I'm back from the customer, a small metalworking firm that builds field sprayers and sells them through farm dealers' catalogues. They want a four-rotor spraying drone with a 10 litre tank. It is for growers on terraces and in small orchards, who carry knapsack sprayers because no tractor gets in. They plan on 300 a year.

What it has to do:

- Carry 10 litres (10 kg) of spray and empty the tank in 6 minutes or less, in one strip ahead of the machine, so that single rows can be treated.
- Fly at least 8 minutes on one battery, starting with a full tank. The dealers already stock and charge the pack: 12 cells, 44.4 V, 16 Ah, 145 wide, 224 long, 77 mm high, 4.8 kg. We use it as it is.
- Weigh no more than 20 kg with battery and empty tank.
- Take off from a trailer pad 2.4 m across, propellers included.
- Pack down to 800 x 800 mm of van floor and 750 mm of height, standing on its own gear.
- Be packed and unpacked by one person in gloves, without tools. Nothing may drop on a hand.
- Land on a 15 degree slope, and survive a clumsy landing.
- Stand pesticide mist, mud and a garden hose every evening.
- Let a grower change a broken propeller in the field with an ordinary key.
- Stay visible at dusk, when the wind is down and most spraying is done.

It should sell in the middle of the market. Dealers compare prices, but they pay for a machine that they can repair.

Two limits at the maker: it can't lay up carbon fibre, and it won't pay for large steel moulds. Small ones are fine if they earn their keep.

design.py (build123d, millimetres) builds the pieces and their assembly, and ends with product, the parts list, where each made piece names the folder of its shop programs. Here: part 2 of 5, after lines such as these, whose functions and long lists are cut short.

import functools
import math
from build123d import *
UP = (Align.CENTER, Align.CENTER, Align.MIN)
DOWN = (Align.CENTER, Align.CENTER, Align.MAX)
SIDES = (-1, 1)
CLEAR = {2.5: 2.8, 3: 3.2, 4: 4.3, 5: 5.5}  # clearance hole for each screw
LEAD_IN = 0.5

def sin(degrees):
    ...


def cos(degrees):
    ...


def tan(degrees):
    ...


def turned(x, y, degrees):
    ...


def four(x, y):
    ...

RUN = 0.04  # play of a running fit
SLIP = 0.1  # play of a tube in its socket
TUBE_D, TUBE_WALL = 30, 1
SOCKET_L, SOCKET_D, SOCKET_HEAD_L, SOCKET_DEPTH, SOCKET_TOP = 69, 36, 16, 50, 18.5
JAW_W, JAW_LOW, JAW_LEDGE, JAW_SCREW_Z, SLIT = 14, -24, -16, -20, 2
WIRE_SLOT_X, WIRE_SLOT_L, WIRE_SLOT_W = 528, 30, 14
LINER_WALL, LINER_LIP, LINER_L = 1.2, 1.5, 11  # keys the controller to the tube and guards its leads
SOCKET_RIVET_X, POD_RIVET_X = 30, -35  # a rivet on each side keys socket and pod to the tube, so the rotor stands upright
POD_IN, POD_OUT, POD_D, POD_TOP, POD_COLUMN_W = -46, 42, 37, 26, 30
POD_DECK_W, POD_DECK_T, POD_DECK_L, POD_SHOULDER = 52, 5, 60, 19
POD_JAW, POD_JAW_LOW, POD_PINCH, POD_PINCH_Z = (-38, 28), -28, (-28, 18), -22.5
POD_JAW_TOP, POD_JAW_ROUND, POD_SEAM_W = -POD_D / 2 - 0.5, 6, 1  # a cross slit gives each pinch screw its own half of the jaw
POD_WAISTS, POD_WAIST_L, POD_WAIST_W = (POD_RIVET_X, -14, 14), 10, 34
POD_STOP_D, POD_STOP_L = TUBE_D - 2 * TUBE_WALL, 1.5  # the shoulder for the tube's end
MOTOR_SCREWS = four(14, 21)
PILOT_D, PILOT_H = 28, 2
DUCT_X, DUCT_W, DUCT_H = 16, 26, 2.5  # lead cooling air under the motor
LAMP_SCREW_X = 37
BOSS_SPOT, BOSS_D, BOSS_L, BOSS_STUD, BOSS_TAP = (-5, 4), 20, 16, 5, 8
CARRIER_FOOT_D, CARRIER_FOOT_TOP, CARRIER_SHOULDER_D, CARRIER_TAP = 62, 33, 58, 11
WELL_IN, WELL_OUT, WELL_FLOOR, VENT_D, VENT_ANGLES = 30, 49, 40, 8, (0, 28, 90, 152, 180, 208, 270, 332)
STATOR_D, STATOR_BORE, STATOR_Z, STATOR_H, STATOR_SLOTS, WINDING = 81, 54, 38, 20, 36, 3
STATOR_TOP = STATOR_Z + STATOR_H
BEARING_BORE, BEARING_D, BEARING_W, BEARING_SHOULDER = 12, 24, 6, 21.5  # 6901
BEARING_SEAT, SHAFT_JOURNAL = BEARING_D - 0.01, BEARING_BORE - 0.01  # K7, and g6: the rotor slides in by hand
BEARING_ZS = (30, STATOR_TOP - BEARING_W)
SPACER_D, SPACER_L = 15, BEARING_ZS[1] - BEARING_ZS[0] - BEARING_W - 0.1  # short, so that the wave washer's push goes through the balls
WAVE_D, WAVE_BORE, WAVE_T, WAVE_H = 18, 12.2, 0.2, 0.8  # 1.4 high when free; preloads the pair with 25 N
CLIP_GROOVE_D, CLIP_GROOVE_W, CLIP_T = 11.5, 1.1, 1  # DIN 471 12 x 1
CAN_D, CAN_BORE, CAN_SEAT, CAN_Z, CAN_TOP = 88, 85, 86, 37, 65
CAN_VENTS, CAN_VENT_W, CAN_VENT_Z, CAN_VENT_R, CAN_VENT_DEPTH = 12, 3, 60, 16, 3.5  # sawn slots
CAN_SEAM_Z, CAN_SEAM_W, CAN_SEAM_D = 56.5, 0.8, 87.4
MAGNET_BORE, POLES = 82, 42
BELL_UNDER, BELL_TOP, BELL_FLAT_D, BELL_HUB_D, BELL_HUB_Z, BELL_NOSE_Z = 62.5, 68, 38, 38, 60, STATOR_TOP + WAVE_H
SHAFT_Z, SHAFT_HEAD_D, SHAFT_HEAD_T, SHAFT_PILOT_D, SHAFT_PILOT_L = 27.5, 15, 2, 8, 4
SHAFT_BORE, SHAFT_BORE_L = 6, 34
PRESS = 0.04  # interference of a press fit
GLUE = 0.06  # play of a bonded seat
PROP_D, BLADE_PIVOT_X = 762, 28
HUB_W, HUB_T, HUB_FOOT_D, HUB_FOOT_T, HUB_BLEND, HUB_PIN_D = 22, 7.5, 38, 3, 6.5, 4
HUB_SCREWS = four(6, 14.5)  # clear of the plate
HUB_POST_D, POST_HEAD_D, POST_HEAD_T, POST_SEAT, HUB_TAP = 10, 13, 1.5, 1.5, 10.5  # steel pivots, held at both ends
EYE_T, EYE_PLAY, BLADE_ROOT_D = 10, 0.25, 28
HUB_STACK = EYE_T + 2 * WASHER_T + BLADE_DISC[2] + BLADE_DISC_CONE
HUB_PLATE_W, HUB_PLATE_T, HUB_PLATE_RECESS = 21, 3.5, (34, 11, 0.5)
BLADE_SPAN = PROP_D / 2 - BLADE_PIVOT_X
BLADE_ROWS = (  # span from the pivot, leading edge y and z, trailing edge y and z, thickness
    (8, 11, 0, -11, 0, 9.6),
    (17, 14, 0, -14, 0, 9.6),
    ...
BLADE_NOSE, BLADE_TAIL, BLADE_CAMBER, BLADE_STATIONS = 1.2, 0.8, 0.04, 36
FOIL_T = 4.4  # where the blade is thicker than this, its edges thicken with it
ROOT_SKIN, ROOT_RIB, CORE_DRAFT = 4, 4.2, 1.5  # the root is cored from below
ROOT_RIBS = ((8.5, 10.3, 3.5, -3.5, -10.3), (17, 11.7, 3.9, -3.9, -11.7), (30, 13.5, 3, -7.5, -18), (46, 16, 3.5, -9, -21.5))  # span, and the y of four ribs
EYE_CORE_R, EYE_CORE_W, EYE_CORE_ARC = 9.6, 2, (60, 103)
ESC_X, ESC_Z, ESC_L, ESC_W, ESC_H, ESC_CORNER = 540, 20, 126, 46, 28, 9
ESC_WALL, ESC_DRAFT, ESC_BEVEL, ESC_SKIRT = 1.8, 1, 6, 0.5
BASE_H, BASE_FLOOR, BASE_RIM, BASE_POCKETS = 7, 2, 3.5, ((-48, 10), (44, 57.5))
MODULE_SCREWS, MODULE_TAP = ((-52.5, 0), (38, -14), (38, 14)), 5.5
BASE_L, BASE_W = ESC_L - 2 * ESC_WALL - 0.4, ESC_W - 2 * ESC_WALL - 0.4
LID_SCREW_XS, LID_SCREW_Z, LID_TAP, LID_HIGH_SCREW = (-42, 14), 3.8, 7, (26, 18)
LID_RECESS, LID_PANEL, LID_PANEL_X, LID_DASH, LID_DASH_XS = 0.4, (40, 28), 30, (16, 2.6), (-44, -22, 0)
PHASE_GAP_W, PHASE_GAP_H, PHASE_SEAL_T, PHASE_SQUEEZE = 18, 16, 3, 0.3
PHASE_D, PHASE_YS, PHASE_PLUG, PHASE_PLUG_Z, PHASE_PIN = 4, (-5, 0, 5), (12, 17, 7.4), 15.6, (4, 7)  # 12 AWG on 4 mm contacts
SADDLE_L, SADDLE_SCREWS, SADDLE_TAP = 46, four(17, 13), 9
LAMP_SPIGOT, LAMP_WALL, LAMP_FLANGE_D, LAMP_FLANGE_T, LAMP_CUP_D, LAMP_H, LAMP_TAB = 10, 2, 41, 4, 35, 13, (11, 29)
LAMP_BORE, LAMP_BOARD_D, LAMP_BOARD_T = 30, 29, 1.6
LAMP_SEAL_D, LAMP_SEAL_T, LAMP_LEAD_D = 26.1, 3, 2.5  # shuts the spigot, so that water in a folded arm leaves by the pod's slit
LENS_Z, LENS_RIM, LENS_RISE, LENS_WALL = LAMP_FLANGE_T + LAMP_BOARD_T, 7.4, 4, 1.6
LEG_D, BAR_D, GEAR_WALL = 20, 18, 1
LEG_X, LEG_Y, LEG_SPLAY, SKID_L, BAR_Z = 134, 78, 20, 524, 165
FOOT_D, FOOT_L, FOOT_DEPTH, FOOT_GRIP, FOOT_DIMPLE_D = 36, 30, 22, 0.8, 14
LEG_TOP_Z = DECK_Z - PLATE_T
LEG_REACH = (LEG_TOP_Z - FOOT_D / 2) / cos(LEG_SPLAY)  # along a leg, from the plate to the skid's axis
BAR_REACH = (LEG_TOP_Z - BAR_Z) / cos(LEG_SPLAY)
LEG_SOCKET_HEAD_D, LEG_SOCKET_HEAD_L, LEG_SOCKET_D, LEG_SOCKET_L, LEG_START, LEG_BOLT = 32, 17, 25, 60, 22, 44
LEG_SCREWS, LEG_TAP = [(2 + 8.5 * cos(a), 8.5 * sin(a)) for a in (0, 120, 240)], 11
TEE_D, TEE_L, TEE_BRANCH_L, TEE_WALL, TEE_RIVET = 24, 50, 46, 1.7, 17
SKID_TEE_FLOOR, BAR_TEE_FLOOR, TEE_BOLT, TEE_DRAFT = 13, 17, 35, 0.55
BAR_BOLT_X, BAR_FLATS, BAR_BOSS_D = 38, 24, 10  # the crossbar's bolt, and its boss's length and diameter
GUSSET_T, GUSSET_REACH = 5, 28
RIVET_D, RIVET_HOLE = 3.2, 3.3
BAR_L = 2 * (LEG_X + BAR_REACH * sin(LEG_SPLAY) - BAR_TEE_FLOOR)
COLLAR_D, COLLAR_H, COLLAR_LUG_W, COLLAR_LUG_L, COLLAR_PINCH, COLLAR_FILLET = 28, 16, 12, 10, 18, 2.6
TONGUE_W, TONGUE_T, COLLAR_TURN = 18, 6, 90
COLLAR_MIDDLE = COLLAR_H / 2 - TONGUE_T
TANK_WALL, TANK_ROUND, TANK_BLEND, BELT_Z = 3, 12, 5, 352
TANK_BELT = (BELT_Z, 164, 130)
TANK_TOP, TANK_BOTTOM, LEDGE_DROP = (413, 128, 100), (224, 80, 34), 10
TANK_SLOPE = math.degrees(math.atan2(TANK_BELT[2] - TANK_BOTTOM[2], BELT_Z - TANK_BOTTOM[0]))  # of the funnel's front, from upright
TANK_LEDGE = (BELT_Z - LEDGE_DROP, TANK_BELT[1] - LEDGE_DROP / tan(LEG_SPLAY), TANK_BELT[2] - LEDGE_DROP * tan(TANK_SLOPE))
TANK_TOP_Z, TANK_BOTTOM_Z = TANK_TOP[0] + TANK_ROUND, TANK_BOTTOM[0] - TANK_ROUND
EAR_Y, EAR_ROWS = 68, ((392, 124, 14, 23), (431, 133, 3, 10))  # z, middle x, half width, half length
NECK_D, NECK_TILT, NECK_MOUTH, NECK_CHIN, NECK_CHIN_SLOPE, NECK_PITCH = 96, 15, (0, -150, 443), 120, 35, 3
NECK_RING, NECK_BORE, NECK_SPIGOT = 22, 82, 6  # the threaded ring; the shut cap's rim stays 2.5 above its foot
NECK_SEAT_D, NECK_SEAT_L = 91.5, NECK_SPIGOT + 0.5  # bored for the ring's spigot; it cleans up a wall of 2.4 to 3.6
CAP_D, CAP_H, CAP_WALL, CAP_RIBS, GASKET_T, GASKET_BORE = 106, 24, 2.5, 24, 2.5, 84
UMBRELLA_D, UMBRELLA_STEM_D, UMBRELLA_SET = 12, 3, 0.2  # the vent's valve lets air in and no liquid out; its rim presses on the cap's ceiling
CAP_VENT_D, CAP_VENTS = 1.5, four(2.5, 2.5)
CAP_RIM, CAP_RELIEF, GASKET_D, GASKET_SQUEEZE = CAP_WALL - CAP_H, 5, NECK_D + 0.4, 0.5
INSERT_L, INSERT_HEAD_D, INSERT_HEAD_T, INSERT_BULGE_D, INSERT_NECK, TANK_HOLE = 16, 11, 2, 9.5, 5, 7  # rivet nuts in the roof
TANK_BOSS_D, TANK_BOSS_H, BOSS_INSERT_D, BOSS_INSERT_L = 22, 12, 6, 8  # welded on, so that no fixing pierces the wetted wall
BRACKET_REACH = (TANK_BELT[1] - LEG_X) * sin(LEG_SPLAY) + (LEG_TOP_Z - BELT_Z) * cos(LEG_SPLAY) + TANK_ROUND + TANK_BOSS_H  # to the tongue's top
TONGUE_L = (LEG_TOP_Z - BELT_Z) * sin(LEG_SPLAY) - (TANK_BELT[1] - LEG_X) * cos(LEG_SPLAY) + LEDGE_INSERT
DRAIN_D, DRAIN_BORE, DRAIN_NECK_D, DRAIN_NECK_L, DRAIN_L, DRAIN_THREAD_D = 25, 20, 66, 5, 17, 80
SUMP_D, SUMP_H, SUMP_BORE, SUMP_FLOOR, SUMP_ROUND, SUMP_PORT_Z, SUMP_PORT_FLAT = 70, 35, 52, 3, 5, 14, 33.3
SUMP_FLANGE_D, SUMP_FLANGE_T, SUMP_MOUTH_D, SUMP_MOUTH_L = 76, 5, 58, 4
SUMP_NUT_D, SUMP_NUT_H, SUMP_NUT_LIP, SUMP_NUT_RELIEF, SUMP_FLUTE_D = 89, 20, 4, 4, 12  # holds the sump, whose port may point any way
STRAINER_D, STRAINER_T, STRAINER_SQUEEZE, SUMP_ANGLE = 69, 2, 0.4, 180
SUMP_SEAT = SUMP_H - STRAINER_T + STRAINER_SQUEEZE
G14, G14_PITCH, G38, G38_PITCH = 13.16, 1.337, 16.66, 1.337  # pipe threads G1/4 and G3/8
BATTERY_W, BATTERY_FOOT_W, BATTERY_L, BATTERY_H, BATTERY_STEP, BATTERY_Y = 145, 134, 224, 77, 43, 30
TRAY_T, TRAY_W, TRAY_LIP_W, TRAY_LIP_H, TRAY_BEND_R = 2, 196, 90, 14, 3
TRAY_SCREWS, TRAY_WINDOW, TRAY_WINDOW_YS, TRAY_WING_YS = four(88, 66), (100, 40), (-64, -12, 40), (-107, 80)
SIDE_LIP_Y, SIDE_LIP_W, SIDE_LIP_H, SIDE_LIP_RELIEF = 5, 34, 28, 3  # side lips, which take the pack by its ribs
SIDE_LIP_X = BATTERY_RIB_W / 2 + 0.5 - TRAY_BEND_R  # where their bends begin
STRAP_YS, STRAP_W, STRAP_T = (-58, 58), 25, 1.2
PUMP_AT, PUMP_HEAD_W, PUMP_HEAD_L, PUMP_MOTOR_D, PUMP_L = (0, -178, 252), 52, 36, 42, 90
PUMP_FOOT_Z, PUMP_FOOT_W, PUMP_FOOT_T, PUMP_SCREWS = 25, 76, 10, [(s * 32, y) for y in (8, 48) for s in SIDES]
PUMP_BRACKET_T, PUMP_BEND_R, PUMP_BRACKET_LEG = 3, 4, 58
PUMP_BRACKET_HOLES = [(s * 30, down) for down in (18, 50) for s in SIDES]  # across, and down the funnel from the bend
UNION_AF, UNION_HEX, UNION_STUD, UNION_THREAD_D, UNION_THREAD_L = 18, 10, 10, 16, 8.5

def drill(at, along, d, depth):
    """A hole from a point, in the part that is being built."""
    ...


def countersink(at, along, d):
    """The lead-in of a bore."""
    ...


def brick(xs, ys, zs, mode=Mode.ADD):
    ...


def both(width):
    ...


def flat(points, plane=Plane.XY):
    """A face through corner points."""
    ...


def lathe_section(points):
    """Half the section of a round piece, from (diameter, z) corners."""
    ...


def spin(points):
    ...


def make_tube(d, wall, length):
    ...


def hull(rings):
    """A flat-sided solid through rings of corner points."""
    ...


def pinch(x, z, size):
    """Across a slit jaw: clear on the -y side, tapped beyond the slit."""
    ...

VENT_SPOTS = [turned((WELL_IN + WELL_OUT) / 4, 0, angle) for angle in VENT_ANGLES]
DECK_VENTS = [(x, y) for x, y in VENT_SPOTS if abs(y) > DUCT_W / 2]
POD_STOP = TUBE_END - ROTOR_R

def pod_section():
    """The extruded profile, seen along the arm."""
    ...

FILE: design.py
def make_pod():
    with BuildPart() as pod:
        extrude(pod_section().moved(Pos(POD_IN, 0, 0)), POD_OUT - POD_IN, dir=(1, 0, 0))
        for end, jaw, side in zip((POD_IN, POD_OUT), POD_JAW, SIDES):
            brick((side * POD_DECK_L / 2, end), both(POD_DECK_W), (POD_SHOULDER, POD_TOP), Mode.SUBTRACT)
            brick((jaw, end), both(POD_D), (POD_JAW_LOW, POD_JAW_TOP), Mode.SUBTRACT)
            for x in POD_WAISTS:  # these let a key reach the motor's screws
                brick((x - POD_WAIST_L / 2, x + POD_WAIST_L / 2), (side * POD_WAIST_W / 2, side * POD_D), both(POD_D / 2), Mode.SUBTRACT)
            drill((LAMP_SCREW_X, 0, 0), (0, side, 0), 3, POD_D)
            countersink((end, 0, 0), (-side, 0, 0), TUBE_D)
        drill((POD_IN, 0, 0), (1, 0, 0), POD_STOP_D, POD_OUT - POD_IN)
        drill((POD_IN, 0, 0), (1, 0, 0), TUBE_D, POD_STOP - POD_IN)
        drill((POD_OUT, 0, 0), (-1, 0, 0), TUBE_D, POD_OUT - POD_STOP - POD_STOP_L)
        drill((POD_RIVET_X, -POD_D, 0), (0, 1, 0), RIVET_HOLE, 2 * POD_D)
        brick((POD_IN, POD_OUT), both(SLIT), (POD_JAW_LOW, 0), Mode.SUBTRACT)
        brick(both(POD_SEAM_W), both(POD_D), (POD_JAW_LOW, POD_JAW_TOP), Mode.SUBTRACT)
        with BuildSketch(Plane.XZ) as corners, Locations((sum(POD_JAW) / 2, POD_JAW_LOW)):
            Rectangle(POD_JAW[1] - POD_JAW[0], POD_JAW_ROUND, align=(Align.CENTER, Align.MIN))
            RectangleRounded(POD_JAW[1] - POD_JAW[0], POD_D, POD_JAW_ROUND, align=(Align.CENTER, Align.MIN), mode=Mode.SUBTRACT)
        extrude(corners.sketch, JAW_W, both=True, mode=Mode.SUBTRACT)
        drill((0, 0, POD_TOP), (0, 0, -1), PILOT_D, PILOT_H + 0.5)
        with BuildSketch(Plane.XY.offset(POD_TOP)), Locations([(s * (DUCT_X + POD_DECK_L / 2), 0) for s in SIDES]):
            RectangleRounded(POD_DECK_L, DUCT_W, 4.5)
        extrude(amount=-DUCT_H, mode=Mode.SUBTRACT)
        for d, places in ((CLEAR[4], MOTOR_SCREWS), (VENT_D, DECK_VENTS)):
            for x, y in places:
                drill((x, y, POD_TOP), (0, 0, -1), d, POD_DECK_T + 1)
        for x in POD_PINCH:
            pinch(x, POD_PINCH_Z, 4)
        drill((*BOSS_SPOT, POD_JAW_LOW), (0, 0, 1), 3, BOSS_TAP)
    return pod.part


def make_carrier_blank():
    low, seat, pilot = POD_TOP - PILOT_H, STATOR_BORE - GLUE, PILOT_D - RUN
    under, over = BEARING_ZS[0] + BEARING_W, BEARING_ZS[1]
    with BuildPart() as blank:
        spin([(BEARING_D + 0.6, low), (pilot, low), (pilot, POD_TOP), (CARRIER_FOOT_D, POD_TOP), (CARRIER_FOOT_D, CARRIER_FOOT_TOP), (CARRIER_SHOULDER_D, CARRIER_FOOT_TOP), (CARRIER_SHOULDER_D, STATOR_Z),
              (seat, STATOR_Z), (seat, STATOR_TOP - LEAD_IN), (seat - 2 * LEAD_IN, STATOR_TOP), (BEARING_D + 0.6, STATOR_TOP), (BEARING_SEAT, STATOR_TOP - 0.3), (BEARING_SEAT, over), (BEARING_SHOULDER, over),
              (BEARING_SHOULDER, under), (BEARING_SEAT, under), (BEARING_SEAT, low + 0.3)])
    return blank.part


def make_stator_carrier():
    with BuildPart() as carrier:
        add(make_carrier_blank())
        with BuildSketch(Plane.XY.offset(WELL_FLOOR)):
            Circle(WELL_OUT / 2)
            Circle(WELL_IN / 2, mode=Mode.SUBTRACT)
        extrude(amount=STATOR_H, mode=Mode.SUBTRACT)
        for x, y in VENT_SPOTS:
            drill((x, y, POD_TOP), (0, 0, 1), VENT_D, STATOR_H)
        for x, y in MOTOR_SCREWS:
            drill((x, y, POD_TOP), (0, 0, 1), 4, CARRIER_TAP)
    return carrier.part


def make_stator():
    """The lamination stack; the slots are filled by the winding."""
    with BuildPart() as stator:
        with BuildSketch(Plane.XY.offset(STATOR_Z)):
            Circle(STATOR_D / 2)
            Circle(STATOR_BORE / 2, mode=Mode.SUBTRACT)
            with PolarLocations(STATOR_D / 2, STATOR_SLOTS):
                Rectangle(3, 1.5, mode=Mode.SUBTRACT)
        extrude(amount=STATOR_H)
    return stator.part


PHASE_Z, PHASE_R = 31.5, 39


def make_winding(leads=False):
    """The coil ends on one face of the stack; the lower ones have the sleeve of the phase leads."""
    with BuildPart() as winding:
        with BuildSketch():
            Circle(CARRIER_SHOULDER_D / 2 + 2)
            with PolarLocations(CARRIER_SHOULDER_D / 2 + 5.5, STATOR_SLOTS, 180 / STATOR_SLOTS):
                Rectangle(9, 4.6)
            Circle(CARRIER_SHOULDER_D / 2 + 0.5, mode=Mode.SUBTRACT)
        extrude(amount=WINDING)
        if leads:
            brick((PHASE_R - 6, PHASE_R), both(PHASE_GAP_W - 2), (WINDING - 1, STATOR_Z - PHASE_Z + PHASE_D / 2 + 0.5))
    return winding.part


def make_can_blank():
    with BuildPart() as blank:
        seam = [(CAN_D, CAN_SEAM_Z), (CAN_SEAM_D, CAN_SEAM_Z), (CAN_SEAM_D, CAN_SEAM_Z + CAN_SEAM_W), (CAN_D, CAN_SEAM_Z + CAN_SEAM_W)]
        spin([(CAN_BORE, CAN_Z), (CAN_D - 1, CAN_Z), (CAN_D, CAN_Z + 0.5), *seam, (CAN_D, CAN_TOP), (CAN_SEAT + 0.6, CAN_TOP), (CAN_SEAT, CAN_TOP - 0.3), (CAN_SEAT, BELL_UNDER), (CAN_BORE, BELL_UNDER)])
    return blank.part


def make_rotor_can():
    with BuildPart() as can:
        add(make_can_blank())
        with Locations((0, 0, CAN_VENT_Z)), PolarLocations(CAN_D / 2 - CAN_VENT_DEPTH + CAN_VENT_R, CAN_VENTS):
            Cylinder(CAN_VENT_R, CAN_VENT_W, mode=Mode.SUBTRACT)
    return can.part


def make_magnet_ring():
    with BuildPart() as ring:
        with BuildSketch(Plane.XY.offset(STATOR_Z)):
            Circle((CAN_BORE - GLUE) / 2)
            Circle(MAGNET_BORE / 2, mode=Mode.SUBTRACT)
            with PolarLocations(MAGNET_BORE / 2, POLES):
                Rectangle(1.6, 0.8, mode=Mode.SUBTRACT)
        extrude(amount=STATOR_H)
    return ring.part


def make_bell_blank():
    rim, seat = CAN_SEAT - GLUE, BELL_TOP - SHAFT_HEAD_T
    with BuildPart() as blank:
        spin([(BEARING_BORE, BELL_NOSE_Z), (WAVE_D, BELL_NOSE_Z), (WAVE_D, BELL_HUB_Z), (BELL_HUB_D, BELL_HUB_Z), (BELL_HUB_D, BELL_UNDER), (rim, BELL_UNDER), (rim, CAN_TOP), (BELL_FLAT_D, BELL_TOP),
              (SHAFT_HEAD_D + 0.4, BELL_TOP), (SHAFT_HEAD_D + 0.4, seat), (BEARING_BORE + 1, seat), (BEARING_BORE, seat - 0.5)])
    return blank.part


def make_bell():
    with BuildPart() as bell:
        add(make_bell_blank())
        for x, y in HUB_SCREWS:
            drill((x, y, BELL_TOP), (0, 0, -1), 3, BELL_TOP - BELL_HUB_Z)
    return bell.part


def make_rotor_shaft():
    """The head and the circlip carry the thrust; the torque goes from can to bell to hub and passes the shaft by."""
    d, tight, groove, seat, pilot = SHAFT_JOURNAL, BEARING_BORE + PRESS, BEARING_ZS[0], BELL_TOP - SHAFT_HEAD_T, SHAFT_PILOT_D - RUN
    with BuildPart() as shaft:
        spin([(0, SHAFT_Z), (d - 0.8, SHAFT_Z), (d, SHAFT_Z + 0.4), (d, groove - CLIP_GROOVE_W), (CLIP_GROOVE_D, groove - CLIP_GROOVE_W), (CLIP_GROOVE_D, groove), (d, groove), (d, BELL_NOSE_Z), (tight, BELL_NOSE_Z),
              (tight, seat), (SHAFT_HEAD_D, seat), (SHAFT_HEAD_D, BELL_TOP - 0.2), (pilot, BELL_TOP - 0.2), (pilot, BELL_TOP + SHAFT_PILOT_L - 0.5), (pilot - 1, BELL_TOP + SHAFT_PILOT_L), (0, BELL_TOP + SHAFT_PILOT_L)])
        drill((0, 0, SHAFT_Z), (0, 0, 1), SHAFT_BORE, SHAFT_BORE_L)
    return shaft.part


def make_bearing_spacer():
    return make_washer(BEARING_BORE + SLIP, SPACER_D, SPACER_L)


BLADE_PIVOTS = [(s * BLADE_PIVOT_X, 0) for s in SIDES]


def make_hub():
    with BuildPart() as hub:
        with BuildSketch() as foot:
            SlotCenterToCenter(2 * BLADE_PIVOT_X, HUB_W)
            Circle(HUB_FOOT_D / 2)
            fillet(foot.vertices().filter_by(lambda v: 1 < abs(v.X) < HUB_FOOT_D / 2 and abs(v.Y) > 1), HUB_BLEND)
            with Locations(HUB_SCREWS):
                Circle(CLEAR[3] / 2, mode=Mode.SUBTRACT)
        extrude(amount=HUB_FOOT_T)
        with BuildSketch():
            SlotCenterToCenter(2 * BLADE_PIVOT_X, HUB_W)
        extrude(amount=HUB_T)
        with Locations((0, 0, HUB_T)):
            Cylinder(HUB_PIN_D / 2, HUB_STACK - 0.5, align=UP)
        drill((0, 0, 0), (0, 0, 1), SHAFT_PILOT_D, SHAFT_PILOT_L + 0.5)
        for x, y in BLADE_PIVOTS:
            drill((x, y, 0), (0, 0, 1), HUB_POST_D, HUB_T)
            drill((x, y, 0), (0, 0, 1), POST_HEAD_D + 0.5, POST_HEAD_T)
    return hub.part


POST_L = HUB_T + HUB_STACK + POST_SEAT


def make_blade_post():
    """Pressed into the hub from below. Its top enters the plate, which the screw draws down on it, metal to metal."""
    tight, journal = HUB_POST_D + PRESS, HUB_POST_D - RUN
    with BuildPart() as post:
        spin([(0, 0), (POST_HEAD_D, 0), (POST_HEAD_D, POST_HEAD_T), (tight, POST_HEAD_T), (tight, HUB_T - 1), (journal, HUB_T - 0.5), (journal, POST_L - 0.2), (journal - 0.4, POST_L), (0, POST_L)])
        drill((0, 0, POST_L), (0, 0, -1), 5, HUB_TAP)
    return post.part


def make_hub_plate():
    """Ties the two posts, so that the blades' pulls cancel through it."""
    length, wide, deep = HUB_PLATE_RECESS
    with BuildPart() as plate:
        with BuildSketch():
            SlotCenterToCenter(2 * BLADE_PIVOT_X, HUB_PLATE_W)
            with Locations(BLADE_PIVOTS):
                Circle(CLEAR[5] / 2, mode=Mode.SUBTRACT)
        extrude(amount=HUB_PLATE_T)
        for x, y in BLADE_PIVOTS:
            drill((x, y, 0), (0, 0, 1), HUB_POST_D, POST_SEAT)
        with BuildSketch(Plane.XY.offset(HUB_PLATE_T)):
            SlotOverall(length, wide)
        extrude(amount=-deep, mode=Mode.SUBTRACT)
    return plate.part


def blade_row(span):
    """The row at a span, on curves through BLADE_ROWS that never overshoot them."""
    rows = BLADE_ROWS
    rates = [[(v - u) / (b[0] - a[0]) for u, v in zip(a, b)] for a, b in zip(rows, rows[1:])]
    slopes = [rates[0], *([2 * p * q / (p + q) if p * q > 0 else 0 for p, q in zip(a, b)] for a, b in zip(rates, rates[1:])), rates[-1]]
    k = max(j for j in range(len(rows) - 1) if rows[j][0] <= span)
    h = rows[k + 1][0] - rows[k][0]
    t = (span - rows[k][0]) / h
    return [(1 + 2 * t) * (1 - t) ** 2 * a + t * (1 - t) ** 2 * h * p + t * t * (3 - 2 * t) * b + t * t * (t - 1) * h * q for a, b, p, q in zip(rows[k], rows[k + 1], slopes[k], slopes[k + 1])]


def blade_stations():
    first = BLADE_ROWS[0][0]
    return [blade_row(first + (BLADE_SPAN - first) * i / (BLADE_STATIONS - 1)) for i in range(BLADE_STATIONS)]


def blade_curve(row, side):
    """One section's back (1), face (-1) or mean line (0), from the leading to the trailing edge."""
    span, y0, z0, y1, z1, thick = row
    camber = BLADE_CAMBER * (y0 - y1) * min(max((span - BLADE_ROWS[1][0]) / BLADE_PIVOT_X, 0), 1)
    points = []
    for u, bulge in ((0, 0), (0.1, 0.6), (0.3, 1), (0.55, 0.82), (0.8, 0.42), (1, 0)):
        land = BLADE_NOSE + (BLADE_TAIL - BLADE_NOSE) * u + max(thick - FOIL_T, 0)
        points.append((span, y0 + (y1 - y0) * u, z0 + (z1 - z0) * u + 4 * camber * u * (1 - u) + side * (land + (thick - land) * bulge) / 2))
    return Edge.make_spline(points, parameters=[0, 0.1, 0.3, 0.55, 0.8, 1])


def blade_cores():
    """The pockets between the root's ribs, and round its eye."""
    with BuildPart() as cores:
        for k in range(3):
            sections = []
            for span, *ribs in ROOT_RIBS:
                row, lean = blade_row(span), EYE_T * tan(CORE_DRAFT)
                back, ahead = blade_curve(row, 1), {ROOT_RIBS[0][0]: -lean, ROOT_RIBS[-1][0]: lean}.get(span, 0)
                a, b = (Vector(span, y, (back @ ((row[1] - y) / (row[1] - row[3]))).Z - ROOT_SKIN) for y in (ribs[k] - ROOT_RIB / 2, ribs[k + 1] + ROOT_RIB / 2))
                wider = (a - b).normalized() * lean
                sections.append(Face(Wire.make_polygon([a, b, b - wider + (ahead, 0, -EYE_T), a + wider + (ahead, 0, -EYE_T)])))
            loft(sections, ruled=True)
        with BuildSketch(Plane.XY.offset(-EYE_T / 2 - 1)) as arcs:
            for side in SIDES:
                SlotArc(Edge.make_circle(EYE_CORE_R, start_angle=EYE_CORE_ARC[0], end_angle=sum(EYE_CORE_ARC)), EYE_CORE_W, rotation=(side - 1) / 2 * (2 * EYE_CORE_ARC[0] + EYE_CORE_ARC[1]))
        extrude(arcs.sketch, EYE_T + 1 - ROOT_SKIN, taper=CORE_DRAFT)
    return cores.part


@functools.cache
def blade_body():
    sections = []
    for row in blade_stations():
        back, face = blade_curve(row, 1), blade_curve(row, -1)
        sections.append(Face(Wire([back, Edge.make_line(back @ 1, face @ 1), face, Edge.make_line(face @ 0, back @ 0)])))
    eye, lean = EYE_T / 2, 0.2
    with BuildPart() as blade:
        loft(sections)
        half = [(HUB_POST_D + EYE_PLAY + lean, eye), (BLADE_ROOT_D - 2 * lean, eye)]
        spin([(HUB_POST_D + EYE_PLAY, 0), *half, (BLADE_ROOT_D, 0), *((d, -z) for d, z in half[::-1])])
    return blade.part


def make_blade():
    """The blade that turns anticlockwise, about its pivot. Its foil lies a little above the pivot's plane, so that its pull relieves the neck."""
    with BuildPart() as blade:
        add(blade_body())
        add(blade_cores(), mode=Mode.SUBTRACT)
    return blade.part


def make_clockwise_blade():
    with BuildPart() as blade:
        add(make_blade())
        mirror(about=Plane.XZ, mode=Mode.REPLACE)
    return blade.part


# ---------------------------------------------------------------- speed controller and lamp


def saddle_section():
    with BuildSketch(Plane.YZ) as section:
        Circle(SOCKET_D / 2)
        Rectangle(SOCKET_D - 2, ESC_Z, align=(Align.CENTER, Align.MIN))
        Rectangle(JAW_W, -JAW_LOW, align=(Align.CENTER, Align.MAX))
        fillet(section.vertices(), 1)
    return section.sketch


def make_saddle():
    with BuildPart() as saddle:
        extrude(saddle_section(), SADDLE_L / 2, dir=(1, 0, 0), both=True)
        drill((-SADDLE_L, 0, 0), (1, 0, 0), TUBE_D, 2 * SADDLE_L)
        for side in SIDES:
            countersink((side * SADDLE_L / 2, 0, 0), (-side, 0, 0), TUBE_D)
        brick(both(SADDLE_L), both(SLIT), (JAW_LOW, 0), Mode.SUBTRACT)
        with BuildSketch():
            SlotOverall(WIRE_SLOT_L, WIRE_SLOT_W)
        extrude(amount=ESC_Z, mode=Mode.SUBTRACT)
        for x, y in SADDLE_SCREWS:
            drill((x, y, ESC_Z), (0, 0, -1), 3, SADDLE_TAP)
        pinch(0, JAW_SCREW_Z, 3)
    return saddle.part


SADDLE_X = WIRE_SLOT_X - ESC_X


def make_controller_base():
    """The heat sink: the transistors lie on the land between its pockets."""
    with BuildPart() as base:
        with BuildSketch():
            RectangleRounded(BASE_L, BASE_W, ESC_CORNER - ESC_WALL)
        extrude(amount=BASE_H)
        with BuildSketch(Plane.XY.offset(BASE_FLOOR)):
            for start, end in BASE_POCKETS:
                with Locations((start, 0)):
                    RectangleRounded(end - start, BASE_W - 2 * BASE_RIM, 4.5, align=(Align.MIN, Align.CENTER))
        extrude(amount=BASE_H, mode=Mode.SUBTRACT)
        with BuildSketch(), Locations((SADDLE_X, 0)):
            SlotOverall(WIRE_SLOT_L, WIRE_SLOT_W)
            with Locations(SADDLE_SCREWS):
                Circle(CLEAR[3] / 2)
        extrude(amount=BASE_H, mode=Mode.SUBTRACT)
        for x in LID_SCREW_XS:
            for side in SIDES:
                drill((x, side * BASE_W / 2, LID_SCREW_Z), (0, -side, 0), 2.5, LID_TAP)
        for x, y in MODULE_SCREWS:
            drill((x, y, BASE_H), (0, 0, -1), 3, MODULE_TAP)
    return base.part

def make_slot_liner():
    """Its lip lies on the base's floor at z = 0, and its sleeve goes through base, saddle and tube."""
    with BuildPart() as liner:
        for grown, high in ((LINER_LIP, LINER_WALL), (-SLIP, -LINER_L)):
            with BuildSketch():
                SlotOverall(WIRE_SLOT_L + 2 * grown, WIRE_SLOT_W + 2 * grown)
                SlotOverall(WIRE_SLOT_L - 2 * (SLIP + LINER_WALL), WIRE_SLOT_W - 2 * (SLIP + LINER_WALL), mode=Mode.SUBTRACT)
            extrude(amount=high)
    return liner.part


def lid_body(wall, below=0.0):
    """The lid as a solid, smaller all round by the wall."""
    shoulder, top = ESC_H - ESC_BEVEL - wall * tan(22.5), ESC_H - wall
    lean = (shoulder - ESC_SKIRT) * tan(ESC_DRAFT)
    with BuildPart() as body:
        for z, inset in ((ESC_SKIRT - below, wall - below * tan(ESC_DRAFT)), (shoulder, wall + lean), (top, wall + lean + top - shoulder)):
            with BuildSketch(Plane.XY.offset(z)):
                RectangleRounded(ESC_L - 2 * inset, ESC_W - 2 * inset, max(ESC_CORNER - inset, 1.5))
        loft(ruled=True)
    return body.part


def phase_gap(grown=0.0):
    """Corners of the lid's notch, seen along the arm."""
    half = PHASE_GAP_W / 2 + grown
    return [(-half - 1, ESC_SKIRT), (half + 1, ESC_SKIRT), (half, PHASE_GAP_H + grown), (-half, PHASE_GAP_H + grown)]


def lid_recesses():
    """A panel in the top, and dashes along the bevel."""
    bevel = ESC_BEVEL / 2 + ESC_H * tan(ESC_DRAFT)
    with BuildPart() as recesses:
        with BuildSketch(Plane.XY.offset(ESC_H + 1)):
            with Locations((LID_PANEL_X, 0)):
                RectangleRounded(*LID_PANEL, 2)
            with Locations([(x, s * (ESC_W / 2 - bevel)) for x in LID_DASH_XS for s in SIDES]):
                Rectangle(*LID_DASH)
            with Locations((bevel - ESC_L / 2, 0)):
                Rectangle(*LID_DASH, rotation=90)
        extrude(amount=-ESC_BEVEL - 1, taper=3)
        add(lid_body(LID_RECESS), mode=Mode.SUBTRACT)
    return recesses.part


def make_lid_moulding():
    with BuildPart() as lid:
        add(lid_body(0))
        add(lid_body(ESC_WALL, 1), mode=Mode.SUBTRACT)
        add(lid_recesses(), mode=Mode.SUBTRACT)
        extrude(flat(phase_gap(), Plane.YZ.offset(ESC_L / 2)), 2 * ESC_WALL, both=True, mode=Mode.SUBTRACT)
    return lid.part


LID_SCREWS = [*((x, LID_SCREW_Z) for x in LID_SCREW_XS), LID_HIGH_SCREW]


def lid_side(z):
    """Where the head of a screw at that height meets the lid's side."""
    return ESC_W / 2 - (z - LID_SCREW_Z) * tan(ESC_DRAFT)


def make_phase_seal():
    """Stuck to the base's end; the lid's notch squeezes it round the leads. Each hole is slit to the rim with a knife"""
    with BuildPart() as seal:
        with BuildSketch():
            Polygon(*phase_gap(PHASE_SQUEEZE), align=None)
            with Locations([(y, PHASE_Z - ESC_Z) for y in PHASE_YS]):
                Circle(PHASE_D / 2, mode=Mode.SUBTRACT)
        extrude(amount=PHASE_SEAL_T)
    return seal.part


def make_controller_lid():
    with BuildPart() as lid:
        add(make_lid_moulding())
        for x, z in LID_SCREWS:
            drill((x, -ESC_W, z), (0, 1, 0), CLEAR[2.5], 2 * ESC_W)
    return lid.part


ESC_BOARD_Z, ESC_PAD_END, ESC_BOOT_Z = BASE_H + 5, 42, 6
ESC_BOARD_TOP = ESC_BOARD_Z + 1.6
PHASE_X, PHASE_BLOCK_W = LID_HIGH_SCREW[0], 2 * (lid_side(LID_HIGH_SCREW[1]) - ESC_WALL - 0.2)


def make_controller_module():
    """Its supply and throttle leads are potted into the boot underneath; the motor plugs into its block from above."""
    length, wide, high = PHASE_PLUG
    with BuildPart() as module:
        brick((BASE_POCKETS[0][1] + 2, ESC_PAD_END), both(36), (BASE_H, ESC_BOARD_Z))  # transistors on their heat spreader
        brick((-57, ESC_PAD_END), both(36), (ESC_BOARD_Z, ESC_BOARD_TOP))
        with Locations((*MODULE_SCREWS[0], BASE_H)):  # foot
            Cylinder(3.5, ESC_BOARD_Z - BASE_H, align=UP)
        with BuildSketch(Plane.XY.offset(ESC_BOOT_Z)), Locations((SADDLE_X, 0)):
            SlotOverall(WIRE_SLOT_W, WIRE_SLOT_W / 2, rotation=90)
        extrude(amount=ESC_BOARD_Z - ESC_BOOT_Z)
        with Locations([(-35, y, ESC_BOARD_Z + 6.4) for y in (-10.5, 0, 10.5)]):  # capacitors
            Cylinder(5, 26, rotation=(0, 90, 0))
        with Locations((-8, 0, ESC_BOARD_TOP), (9, 9, ESC_BOARD_TOP), (9, -9, ESC_BOARD_TOP)):  # processor and gate drivers
            Box(10, 10, 1.5, align=UP)
        with Locations((PHASE_X, 0, ESC_BOARD_TOP)):
            Box(length, PHASE_BLOCK_W, high, align=UP)
        with Locations((PHASE_X, 0, PHASE_PLUG_Z)):
            Box(length, wide + 0.4, high, align=UP, mode=Mode.SUBTRACT)
        for y in PHASE_YS:
            drill((PHASE_X, y, PHASE_PLUG_Z), (0, 0, -1), PHASE_PIN[0] - PRESS, PHASE_PIN[1] + 0.5)
        for side in SIDES:
            drill((PHASE_X, side * PHASE_BLOCK_W / 2, LID_HIGH_SCREW[1]), (0, -side, 0), 2.5, LID_TAP)
        for x, y in MODULE_SCREWS:
            drill((x, y, BASE_H), (0, 0, 1), CLEAR[3], ESC_H)
    return module.part


def make_phase_plug():
    """On the motor's leads, which leave it sideways; it lifts off with the motor."""
    with BuildPart() as plug:
        Box(*PHASE_PLUG, align=UP)
        with Locations([(0, y) for y in PHASE_YS]):
            Cylinder(PHASE_PIN[0] / 2, PHASE_PIN[1], align=DOWN)
    return plug.part


def make_lamp_moulding():
    spigot = TUBE_D - 0.2
    with BuildPart() as housing:
        spin([(spigot - 2 * LAMP_WALL - 0.3, -LAMP_SPIGOT), (spigot - 0.3, -LAMP_SPIGOT), (spigot, 0), (LAMP_FLANGE_D, 0), (LAMP_FLANGE_D - 0.3, LAMP_FLANGE_T), (LAMP_CUP_D, LAMP_FLANGE_T), (LAMP_CUP_D - 0.4, LAMP_H),
              (LAMP_BORE + 0.3, LAMP_H), (LAMP_BORE, LAMP_FLANGE_T), (spigot - 2 * LAMP_WALL, LAMP_FLANGE_T)])
        brick(both(LAMP_TAB[0]), (-LAMP_TAB[1], -LAMP_CUP_D / 2 - 1), (0, LAMP_WALL + 0.5))
    return housing.part


def make_lamp_housing():
    with BuildPart() as housing:
        add(make_lamp_moulding())
        drill((-TUBE_D, 0, LAMP_SCREW_X - POD_OUT), (1, 0, 0), CLEAR[3], 2 * TUBE_D)
    return housing.part


def make_lamp_lens():
    r = LAMP_BORE / 2 - 0.05
    with BuildPart() as lens:
        with BuildSketch(Plane.XZ):
            with BuildLine():
                Polyline((r - LENS_WALL - 0.1, LENS_RIM - 1), (r - LENS_WALL, 0), (r, 0), (r - 0.1, LENS_RIM))
                TangentArc((0, LENS_RIM + LENS_RISE), (r - 0.1, LENS_RIM), tangent=(1, 0))
                Line((0, LENS_RIM + LENS_RISE), (0, LENS_RIM + LENS_RISE - LENS_WALL))
                TangentArc((0, LENS_RIM + LENS_RISE - LENS_WALL), (r - LENS_WALL - 0.1, LENS_RIM - 1), tangent=(1, 0))
            make_face()
        revolve(axis=Axis.Z)
    return lens.part


def make_lamp_seal():
    """Its hole is slit to the rim with a knife"""
    return make_washer(LAMP_LEAD_D, LAMP_SEAL_D, LAMP_SEAL_T)


def make_lamp_board():
    with BuildPart() as board:
        Cylinder(LAMP_BOARD_D / 2, LAMP_BOARD_T, align=UP)
    return board.part


# ---------------------------------------------------------------- landing gear
# A leg's frame: z runs up the leg, x points away from the aircraft's middle plane.

LEG_L = LEG_REACH - LEG_START - SKID_TEE_FLOOR
LEG_HOLES = (LEG_BOLT, BAR_REACH - TEE_RIVET, LEG_REACH - TEE_BOLT)  # from the plate: cross bolt, and two rivets
LEG_RIVET_SIDES = ((0, 1, 0), (1, 0, 0))  # at the crossbar, where the leg bends most, the hole lies in its neutral plane
PLATE_ON_LEG = Rot(0, LEG_SPLAY, 0)  # the lower plate's underside, seen from a leg's top


def make_leg_socket_blank():
    top, bore = LEG_SOCKET_HEAD_D / 2 * tan(LEG_SPLAY) + 0.5, LEG_D + SLIP
    with BuildPart() as blank:
        spin([(0, top), (LEG_SOCKET_HEAD_D, top), (LEG_SOCKET_HEAD_D, -LEG_SOCKET_HEAD_L), (LEG_SOCKET_D, -LEG_START), (LEG_SOCKET_D, LEAD_IN - LEG_SOCKET_L), (LEG_SOCKET_D - 2 * LEAD_IN, -LEG_SOCKET_L),
              (bore + 2 * LEAD_IN, -LEG_SOCKET_L), (bore, LEAD_IN - LEG_SOCKET_L), (bore, -LEG_START), (0, -LEG_START)])
    return blank.part


def make_leg_socket():
    with BuildPart() as socket:
        add(make_leg_socket_blank())
        split(bisect_by=Plane(PLATE_ON_LEG), keep=Keep.BOTTOM)
        with Locations(PLATE_ON_LEG), Locations(LEG_SCREWS):
            Cylinder(4 / 2, LEG_TAP, align=DOWN, mode=Mode.SUBTRACT)
        drill((0, -LEG_SOCKET_D, -LEG_BOLT), (0, 1, 0), CLEAR[3], 2 * LEG_SOCKET_D)
    return socket.part


def make_leg():
    with BuildPart() as leg:
        with Locations((0, 0, -LEG_START - LEG_L)):
            add(make_tube(LEG_D, GEAR_WALL, LEG_L))
        drill((0, -LEG_D, -LEG_BOLT), (0, 1, 0), CLEAR[3], 2 * LEG_D)
        for reach, side in zip(LEG_HOLES[1:], LEG_RIVET_SIDES):
            drill((0, 0, -reach), side, RIVET_HOLE, LEG_D)
    return leg.part


SKID_HOLES = [s * LEG_Y + TEE_RIVET for s in SIDES]


def make_skid():
    with BuildPart() as skid:
        with Locations((0, 0, -SKID_L / 2)):
            add(make_tube(LEG_D, GEAR_WALL, SKID_L))
        for z in SKID_HOLES:
            drill((0, 0, z), (1, 0, 0), RIVET_HOLE, LEG_D)
    return skid.part


BAR_HOLES = [s * (BAR_L / 2 + BAR_TEE_FLOOR - BAR_BOLT_X) for s in SIDES]


def make_crossbar():
    with BuildPart() as bar:
        with Locations((0, 0, -BAR_L / 2)):
            add(make_tube(BAR_D, GEAR_WALL, BAR_L))
        for z in BAR_HOLES:
            drill((-BAR_D, 0, z), (1, 0, 0), CLEAR[3], 2 * BAR_D)
    return bar.part


SKID_BRANCH = Plane((0, 0, 0), z_dir=(1, 0, 0))
BAR_BRANCH = Plane((0, 0, 0), z_dir=(-cos(LEG_SPLAY), 0, sin(LEG_SPLAY)))


def tee_body(branch, d):
    """The outside of a tee: its run lies along z, and its branch takes a tube of diameter d."""
    with BuildPart() as body:
        Cylinder(TEE_D / 2, TEE_L)
        with Locations(branch):
            Cylinder(d / 2 + TEE_WALL, TEE_BRANCH_L, align=UP)
    return body.part


def skid_tee_cores():
    """The bores, each with draft toward its mouth: the run's upper and lower half, and the branch."""
    bore, throat, widen = LEG_D + SLIP, LEG_D - 2 * TEE_WALL, 2 * tan(TEE_DRAFT)
    run = [(0, 0), (bore, 0), (bore + 2 * TEE_L * widen, 2 * TEE_L), (0, 2 * TEE_L)]
    branch = [(0, 0), (throat, 0), (throat + SKID_TEE_FLOOR * widen, SKID_TEE_FLOOR), *((d, SKID_TEE_FLOOR + z) for d, z in run[1:])]
    return [Solid.revolve(lathe_section(points), 360, Axis.Z).moved(place) for points, place in ((run, Pos()), (run, Rot(180, 0, 0)), (branch, Location(SKID_BRANCH)))]


def make_skid_tee():
    with BuildPart() as tee:
        add(tee_body(SKID_BRANCH, LEG_D))
        add(skid_tee_cores(), mode=Mode.SUBTRACT)
        drill((0, 0, TEE_RIVET), (0, 1, 0), RIVET_HOLE, TEE_D)
        drill((TEE_BOLT, 0, 0), (0, 1, 0), RIVET_HOLE, TEE_D)
    return tee.part


BAR_BOLT = Location(Plane(BAR_BRANCH.z_dir * BAR_BOLT_X, z_dir=(sin(LEG_SPLAY), 0, cos(LEG_SPLAY))))


def make_bar_tee():
    with BuildPart() as tee:
        add(tee_body(BAR_BRANCH, BAR_D))
        reach, (x, z) = BAR_BRANCH.z_dir * GUSSET_REACH, turned(0, BAR_D / 2, -LEG_SPLAY)
        extrude(flat([(1 - TEE_D / 2, TEE_L / 2), (reach.X + x, reach.Z + z), (reach.X - x, reach.Z - z), (1 - TEE_D / 2, -TEE_L / 2)], Plane.XZ), GUSSET_T / 2, both=True)
        with Locations(BAR_BOLT):
            Cylinder(BAR_BOSS_D / 2, BAR_FLATS)
            Cylinder(CLEAR[3] / 2, BAR_FLATS, mode=Mode.SUBTRACT)
        drill((0, 0, -TEE_L), (0, 0, 1), LEG_D + 2 * SLIP, 2 * TEE_L)
        drill(BAR_BRANCH.z_dir * BAR_TEE_FLOOR, BAR_BRANCH.z_dir, BAR_D + 2 * SLIP, TEE_BRANCH_L)
        drill((0, 0, 0), BAR_BRANCH.z_dir, BAR_D - 2 * TEE_WALL, TEE_BRANCH_L)
        drill((0, 0, TEE_RIVET), LEG_RIVET_SIDES[0], RIVET_HOLE, TEE_D)
    return tee.part


def make_foot():
    """Pushed over the skid's end, which lies at z = 0."""
    end, bore = FOOT_L - FOOT_DEPTH, LEG_D - FOOT_GRIP
    with BuildPart() as foot:
        spin([(0, 0), (bore, 0), (bore, -FOOT_DEPTH), (FOOT_D - 3, -FOOT_DEPTH), (FOOT_D, 2 - FOOT_DEPTH), (FOOT_D, -2), (FOOT_D - 2, -1.5), (FOOT_D - 3, end - 4), (FOOT_D - 10, end), (FOOT_DIMPLE_D + 2, end), (FOOT_DIMPLE_D, 3), (0, 3)])
    return foot.part


def collar_plan(d, far, far_d, lug=0):
    """A collar with its pinch lug at that angle, and an arm to a round end at -far."""
    with BuildSketch() as plan:
        Circle(d / 2)
        with Locations(Rot(0, 0, lug)):
            Rectangle(d / 2 + COLLAR_LUG_L, COLLAR_LUG_W, align=(Align.MIN, Align.CENTER))
        lean = math.degrees(math.asin((d - far_d) / 2 / far))
        Polygon(*[(x - r * sin(lean), s * r * cos(lean)) for x, r, s in ((0, d / 2, -1), (0, d / 2, 1), (-far, far_d / 2, 1), (-far, far_d / 2, -1))], align=None)
        with Locations((-far, 0)):
            Circle(far_d / 2)
        on_lug = lambda along, aside: d / 3 < along < d / 2 + 1 and abs(abs(aside) - COLLAR_LUG_W / 2) < 0.01
        fillet(plan.vertices().filter_by(lambda v: on_lug(*turned(v.X, v.Y, -lug))), COLLAR_FILLET)
    return plan.sketch


def collar_bore(d, middle, lug=0):
    """The bore, slit and pinch screw of a collar whose middle lies at that z."""
    with Locations(Pos(0, 0, middle) * Rot(0, 0, lug)):
        Cylinder(d / 2, COLLAR_H, mode=Mode.SUBTRACT)
        brick((0, COLLAR_D), both(SLIT), both(COLLAR_H), Mode.SUBTRACT)
        pinch(COLLAR_PINCH, 0, 4)


def make_tank_bracket():
    """The tongue's top, on which the tank's boss stands, lies at z = 0."""
    with BuildPart() as bracket:
        extrude(collar_plan(COLLAR_D, TONGUE_L, TONGUE_W, COLLAR_TURN).moved(Pos(0, 0, -TONGUE_T)), COLLAR_H)
        brick((-2 * TONGUE_L, -COLLAR_D / 2 - 2), both(COLLAR_D), (0, COLLAR_H), Mode.SUBTRACT)
        collar_bore(LEG_D, COLLAR_MIDDLE, COLLAR_TURN)
        drill((-TONGUE_L, 0, 0), (0, 0, -1), CLEAR[5], COLLAR_H)
    return bracket.part


# ---------------------------------------------------------------- tank

NECK = Pos(NECK_MOUTH) * Rot(NECK_TILT, 0, 0)  # z is the filler's axis, from its mouth
FUNNEL = Pos(0, -TANK_BELT[2], BELT_Z) * Rot(90 + TANK_SLOPE, 0, 0) * Pos(0, 0, TANK_ROUND)  # the funnel's front: z outward, y up its slope
FUNNEL_OUT = TANK_BOSS_H + PUMP_BRACKET_T
PUMP_BRACKET_Z = PUMP_AT[2] + PUMP_FOOT_Z  # its underside
PUMP_BEND = (PUMP_BRACKET_Z - (FUNNEL * Pos(0, 0, FUNNEL_OUT)).position.Z) / cos(TANK_SLOPE)  # along the funnel, where the bracket's inner faces would meet
LEGS = [Pos(sx * LEG_X, sy * LEG_Y, LEG_TOP_Z) * Rot(0, 0, 90 - 90 * sx) * Rot(0, -LEG_SPLAY, 0) for sx, sy in four(1, 1)]
INSERTS = [Pos(x, y, TANK_TOP_Z) for x, y in TRAY_SCREWS]
LEDGE_BOSSES = [leg * Pos(-TONGUE_L, 0, TANK_BOSS_H - BRACKET_REACH) * Rot(180, 0, 0) for leg in LEGS]  # z points out of the tank
PUMP_BOSSES = [FUNNEL * Pos(x, PUMP_BEND - down, 0) for x, down in PUMP_BRACKET_HOLES]


@functools.cache
def tank_body(wall):
    """The closed tank as a solid, smaller all round by the wall."""
    cores = [hull([[(x, y, z) for x, y in four(w, l)] for z, w, l in (TANK_BOTTOM, TANK_LEDGE, TANK_BELT, TANK_TOP)])]
    cores += [hull([[(sx * middle + x, sy * EAR_Y + y, z) for x, y in four(w, l)] for z, middle, w, l in EAR_ROWS]) for sx, sy in four(1, 1)]
    with BuildPart() as neck:
        with Locations((0, 0, 1 - NECK_RING)):
            Cylinder(NECK_D / 2 - TANK_ROUND, NECK_CHIN + NECK_D / 2, align=DOWN)
        split(bisect_by=Plane((0, 0, -NECK_CHIN), z_dir=(0, cos(NECK_CHIN_SLOPE), sin(NECK_CHIN_SLOPE))))
    cores.append(neck.part.solid().moved(NECK))
    rounded = [core.offset_3d([], TANK_ROUND - wall) for core in cores]
    with BuildPart() as body:
        add(rounded[:-1])
        add(rounded[-1])
        fillet(body.edges(Select.NEW), TANK_BLEND + wall)
    return body.part


def make_tank():
    with BuildPart() as tank:
        add(tank_body(0))
        add(tank_body(TANK_WALL), mode=Mode.SUBTRACT)
        with Locations(NECK * Pos(0, 0, -NECK_RING)):
            Cylinder(NECK_D / 2 + 2, 2 * TANK_ROUND, align=UP, mode=Mode.SUBTRACT)
            Cylinder(NECK_SEAT_D / 2, NECK_SEAT_L, align=DOWN, mode=Mode.SUBTRACT)
        drill((0, 0, TANK_BOTTOM_Z - 1), (0, 0, 1), DRAIN_D, 2 * TANK_WALL)
        with Locations(INSERTS):
            Cylinder(TANK_HOLE / 2, 3 * TANK_WALL, mode=Mode.SUBTRACT)
    return tank.part


def make_tank_boss():
    """Spin-welded to the tank's wall at z = 0."""
    with BuildPart() as boss:
        Cylinder(TANK_BOSS_D / 2, TANK_BOSS_H, align=UP)
        drill((0, 0, TANK_BOSS_H), (0, 0, -1), BOSS_INSERT_D, BOSS_INSERT_L + 1.5)
    return boss.part


def make_filler_ring():
    """Carries the cap's thread, and is spin-welded into the tank's neck; the mouth lies at z = 0."""
    spigot, foot = NECK_SEAT_D - SLIP, -NECK_RING - NECK_SPIGOT
    with BuildPart() as ring:
        spin([(NECK_BORE, 0), (NECK_D, 0), (NECK_D, -NECK_RING), (spigot, -NECK_RING), (spigot, foot + 1), (spigot - 2, foot), (NECK_BORE, foot)])
    return ring.part


def cap_shell(inside):
    """The filler cap round an inside of (diameter, z) corners; its ceiling lies at z = 0."""
    skirt = NECK_D + 2 * CAP_WALL + 1
    with BuildPart() as cap:
        spin([(UMBRELLA_STEM_D, 0), *inside, (skirt + 1, CAP_RIM), (skirt, 0), (skirt - 5, CAP_WALL + 1), (skirt - 16, CAP_WALL + 1), (skirt - 18, CAP_WALL), (UMBRELLA_STEM_D, CAP_WALL)])
        for x, y in CAP_VENTS:
            drill((x, y, 0), (0, 0, 1), CAP_VENT_D, CAP_WALL)
        with PolarLocations(skirt / 2 - 0.4, CAP_RIBS):  # finger ribs
            with Locations((0, 0, CAP_RIM)):
                Cone((CAP_D - skirt) / 2 + 0.4, 1.6, -CAP_RIM - 2, align=UP)
    return cap.part


def make_cap_moulding():
    core = NECK_D - 1.3 * NECK_PITCH
    return cap_shell([(core - 0.4, 0), (core, CAP_RIM)])


def make_filler_cap():
    """The gasket lies captive in the thread's relief."""
    return cap_shell([(GASKET_D, 0), (GASKET_D, -CAP_RELIEF), (NECK_D, -CAP_RELIEF), (NECK_D, CAP_RIM)])


def make_vent_valve():
    """Snapped into the cap from inside; its umbrella covers the four vents."""
    stem, barb = UMBRELLA_STEM_D, UMBRELLA_STEM_D + 1.2
    with BuildPart() as valve:
        spin([(0, -1.6), (barb + 1, -1.5), (UMBRELLA_D, -0.3), (UMBRELLA_D, UMBRELLA_SET), (UMBRELLA_D - 1, UMBRELLA_SET), (barb + 1, -0.7), (barb, -0.7), (barb, 0), (stem, 0),
              (stem, CAP_WALL), (barb, CAP_WALL), (stem - 1, CAP_WALL + 1.5), (0, CAP_WALL + 1.5)])
    return valve.part


def make_cap_gasket():
    return make_tube(GASKET_D - SLIP, (GASKET_D - GASKET_BORE) / 2, GASKET_T)


def make_drain_boss():
    """Spin-welded to the tank's floor, which lies at z = 0."""
    with BuildPart() as boss:
        spin([(DRAIN_BORE, TANK_WALL), (DRAIN_D - 0.2, TANK_WALL), (DRAIN_D - 0.2, 0), (DRAIN_NECK_D, 0), (DRAIN_NECK_D, -DRAIN_NECK_L), (DRAIN_THREAD_D, -DRAIN_NECK_L), (DRAIN_THREAD_D, -DRAIN_L),
              (SUMP_MOUTH_D, -DRAIN_L), (SUMP_MOUTH_D, -DRAIN_NECK_L - 3), (DRAIN_BORE, 1 - DRAIN_NECK_L)])
    return boss.part


def make_sump_blank():
    """Its rim lands on the drain boss, and so sets the squeeze of the strainer's seal."""
    flange, recess = SUMP_H - SUMP_FLANGE_T, STRAINER_D + 0.6
    with BuildPart() as blank:
        spin([(0, 0), (SUMP_D, 0), (SUMP_D, flange), (SUMP_FLANGE_D, flange), (SUMP_FLANGE_D, SUMP_H), (recess, SUMP_H), (recess, SUMP_SEAT), (SUMP_MOUTH_D, SUMP_SEAT),
              (SUMP_MOUTH_D, SUMP_SEAT - SUMP_MOUTH_L), (SUMP_BORE, SUMP_SEAT - 2 * SUMP_MOUTH_L), (SUMP_BORE, SUMP_FLOOR), (0, SUMP_FLOOR)])
        fillet(blank.edges().group_by(Axis.Z)[0], SUMP_ROUND)
    return blank.part


def make_sump():
    with BuildPart() as sump:
        add(make_sump_blank())
        drill((SUMP_PORT_FLAT, 0, SUMP_PORT_Z), (1, 0, 0), UNION_AF + 3, SUMP_D)
        drill((0, 0, SUMP_PORT_Z), (1, 0, 0), G14, SUMP_D)
    return sump.part


SUMP_NUT_TOP, SUMP_FLUTE_SPOTS = SUMP_NUT_H - SUMP_NUT_LIP, [turned((SUMP_NUT_D + SUMP_FLUTE_D) / 2 - 1.5, 0, angle) for angle in range(0, 360, 30)]


def make_sump_nut_blank():
    """Its lip bears under the sump's flange at z = 0."""
    bore, relief = SUMP_D + 0.6, DRAIN_THREAD_D + 0.6
    with BuildPart() as blank:
        spin([(bore, -SUMP_NUT_LIP), (SUMP_NUT_D - 4, -SUMP_NUT_LIP), (SUMP_NUT_D, 2 - SUMP_NUT_LIP), (SUMP_NUT_D, SUMP_NUT_TOP), (DRAIN_THREAD_D, SUMP_NUT_TOP), (DRAIN_THREAD_D, SUMP_NUT_RELIEF),
              (relief, SUMP_NUT_RELIEF), (relief, 0), (bore, 0)])
    return blank.part


def make_sump_nut():
    with BuildPart() as nut:
        add(make_sump_nut_blank())
        with Locations(SUMP_FLUTE_SPOTS):
            Cylinder(SUMP_FLUTE_D / 2, 2 * SUMP_NUT_H, mode=Mode.SUBTRACT)
    return nut.part


def make_strainer():
    """A mesh disc in a rubber rim, which seals the sump."""
    with BuildPart() as strainer:
        add(make_tube(STRAINER_D, 6, STRAINER_T))
        with BuildSketch(Plane.XY.offset(0.7)):
            Circle(SUMP_MOUTH_D / 2)
            with GridLocations(8, 8, 5, 5):
                Rectangle(6, 6, mode=Mode.SUBTRACT)
        extrude(amount=0.6)
    return strainer.part


def make_insert():
    """A rivet nut as set: its neck has folded behind the tank's wall, and draws its head's seal down."""
    bulge = [(TANK_HOLE, -TANK_WALL), (INSERT_BULGE_D, -TANK_WALL), (INSERT_BULGE_D, 0.6 - INSERT_NECK), (TANK_HOLE, -INSERT_NECK)]
    with BuildPart() as insert:
        spin([(5.6, INSERT_HEAD_T), (INSERT_HEAD_D, INSERT_HEAD_T), (INSERT_HEAD_D, 0), (TANK_HOLE, 0), *bulge, (TANK_HOLE, -INSERT_L), (0, -INSERT_L), (0, 1 - INSERT_L), (5, 1 - INSERT_L), (5, -INSERT_NECK), (5.6, -INSERT_NECK)])
    return insert.part


# ---------------------------------------------------------------- battery


def tray_plan(half_length, half_width):
    """The tray's floor with the lips' tongues, and all its holes; the origin is under the battery's middle."""
    front, rear = TRAY_WING_YS
    with BuildSketch() as plan:
        with Locations((0, (front + rear) / 2)):
            RectangleRounded(TRAY_W, rear - front, 10)
        with Locations([(s * (SIDE_LIP_X - TRAY_T + TRAY_W / 2), SIDE_LIP_Y) for s in SIDES]):
            Rectangle(TRAY_W, SIDE_LIP_W + 2 * SIDE_LIP_RELIEF, mode=Mode.SUBTRACT)
        fillet(plan.vertices().filter_by(lambda v: abs(v.X) > TRAY_W / 2 - 1 and abs(v.Y - SIDE_LIP_Y) < SIDE_LIP_W), 4)
        with Locations((0, SIDE_LIP_Y)):
            Rectangle(2 * half_width, SIDE_LIP_W)
        Rectangle(TRAY_LIP_W, 2 * half_length)
        with Locations([(x, y - BATTERY_Y) for x, y in TRAY_SCREWS]):
            Circle(CLEAR[5] / 2, mode=Mode.SUBTRACT)
        with Locations([(s * (BATTERY_W + STRAP_T) / 2, y) for s in SIDES for y in STRAP_YS]):
            SlotOverall(STRAP_W + 6, 4, rotation=90, mode=Mode.SUBTRACT)
        with Locations([(0, y) for y in TRAY_WINDOW_YS]):
            RectangleRounded(*TRAY_WINDOW, 8, mode=Mode.SUBTRACT)
    return plan.sketch


def bend_section(plane, centre, r, t, start, end, leg):
    """A bend of inner radius r from one angle to another, and the straight leg after it."""
    with BuildSketch(plane) as section:
        with BuildLine():
            at = lambda radius, angle: Vector(centre) + Vector(turned(radius, 0, angle))
            on = Vector(turned(leg, 0, end + math.copysign(90, end - start)))
            for radius in (r, r + t):
                ThreePointArc(at(radius, start), at(radius, (start + end) / 2), at(radius, end))
            Line(at(r, start), at(r + t, start))
            Polyline(at(r, end), at(r, end) + on, at(r + t, end) + on, at(r + t, end))
        make_face()
    return section.sketch


def make_battery_tray():
    with BuildPart() as tray:
        extrude(tray_plan(BATTERY_L / 2, SIDE_LIP_X), TRAY_T)
        for side in SIDES:
            lip = bend_section(Plane.YZ, (side * BATTERY_L / 2, TRAY_T + TRAY_BEND_R), TRAY_BEND_R, TRAY_T, -90, side * 90 - 90, TRAY_LIP_H - TRAY_T - TRAY_BEND_R)
            extrude(lip, TRAY_LIP_W / 2, both=True)
            lip = bend_section(Plane.XZ.offset(-SIDE_LIP_Y), (side * SIDE_LIP_X, TRAY_T + TRAY_BEND_R), TRAY_BEND_R, TRAY_T, -90, side * 90 - 90, SIDE_LIP_H - TRAY_T - TRAY_BEND_R)
            extrude(lip, SIDE_LIP_W / 2, both=True)
    return tray.part
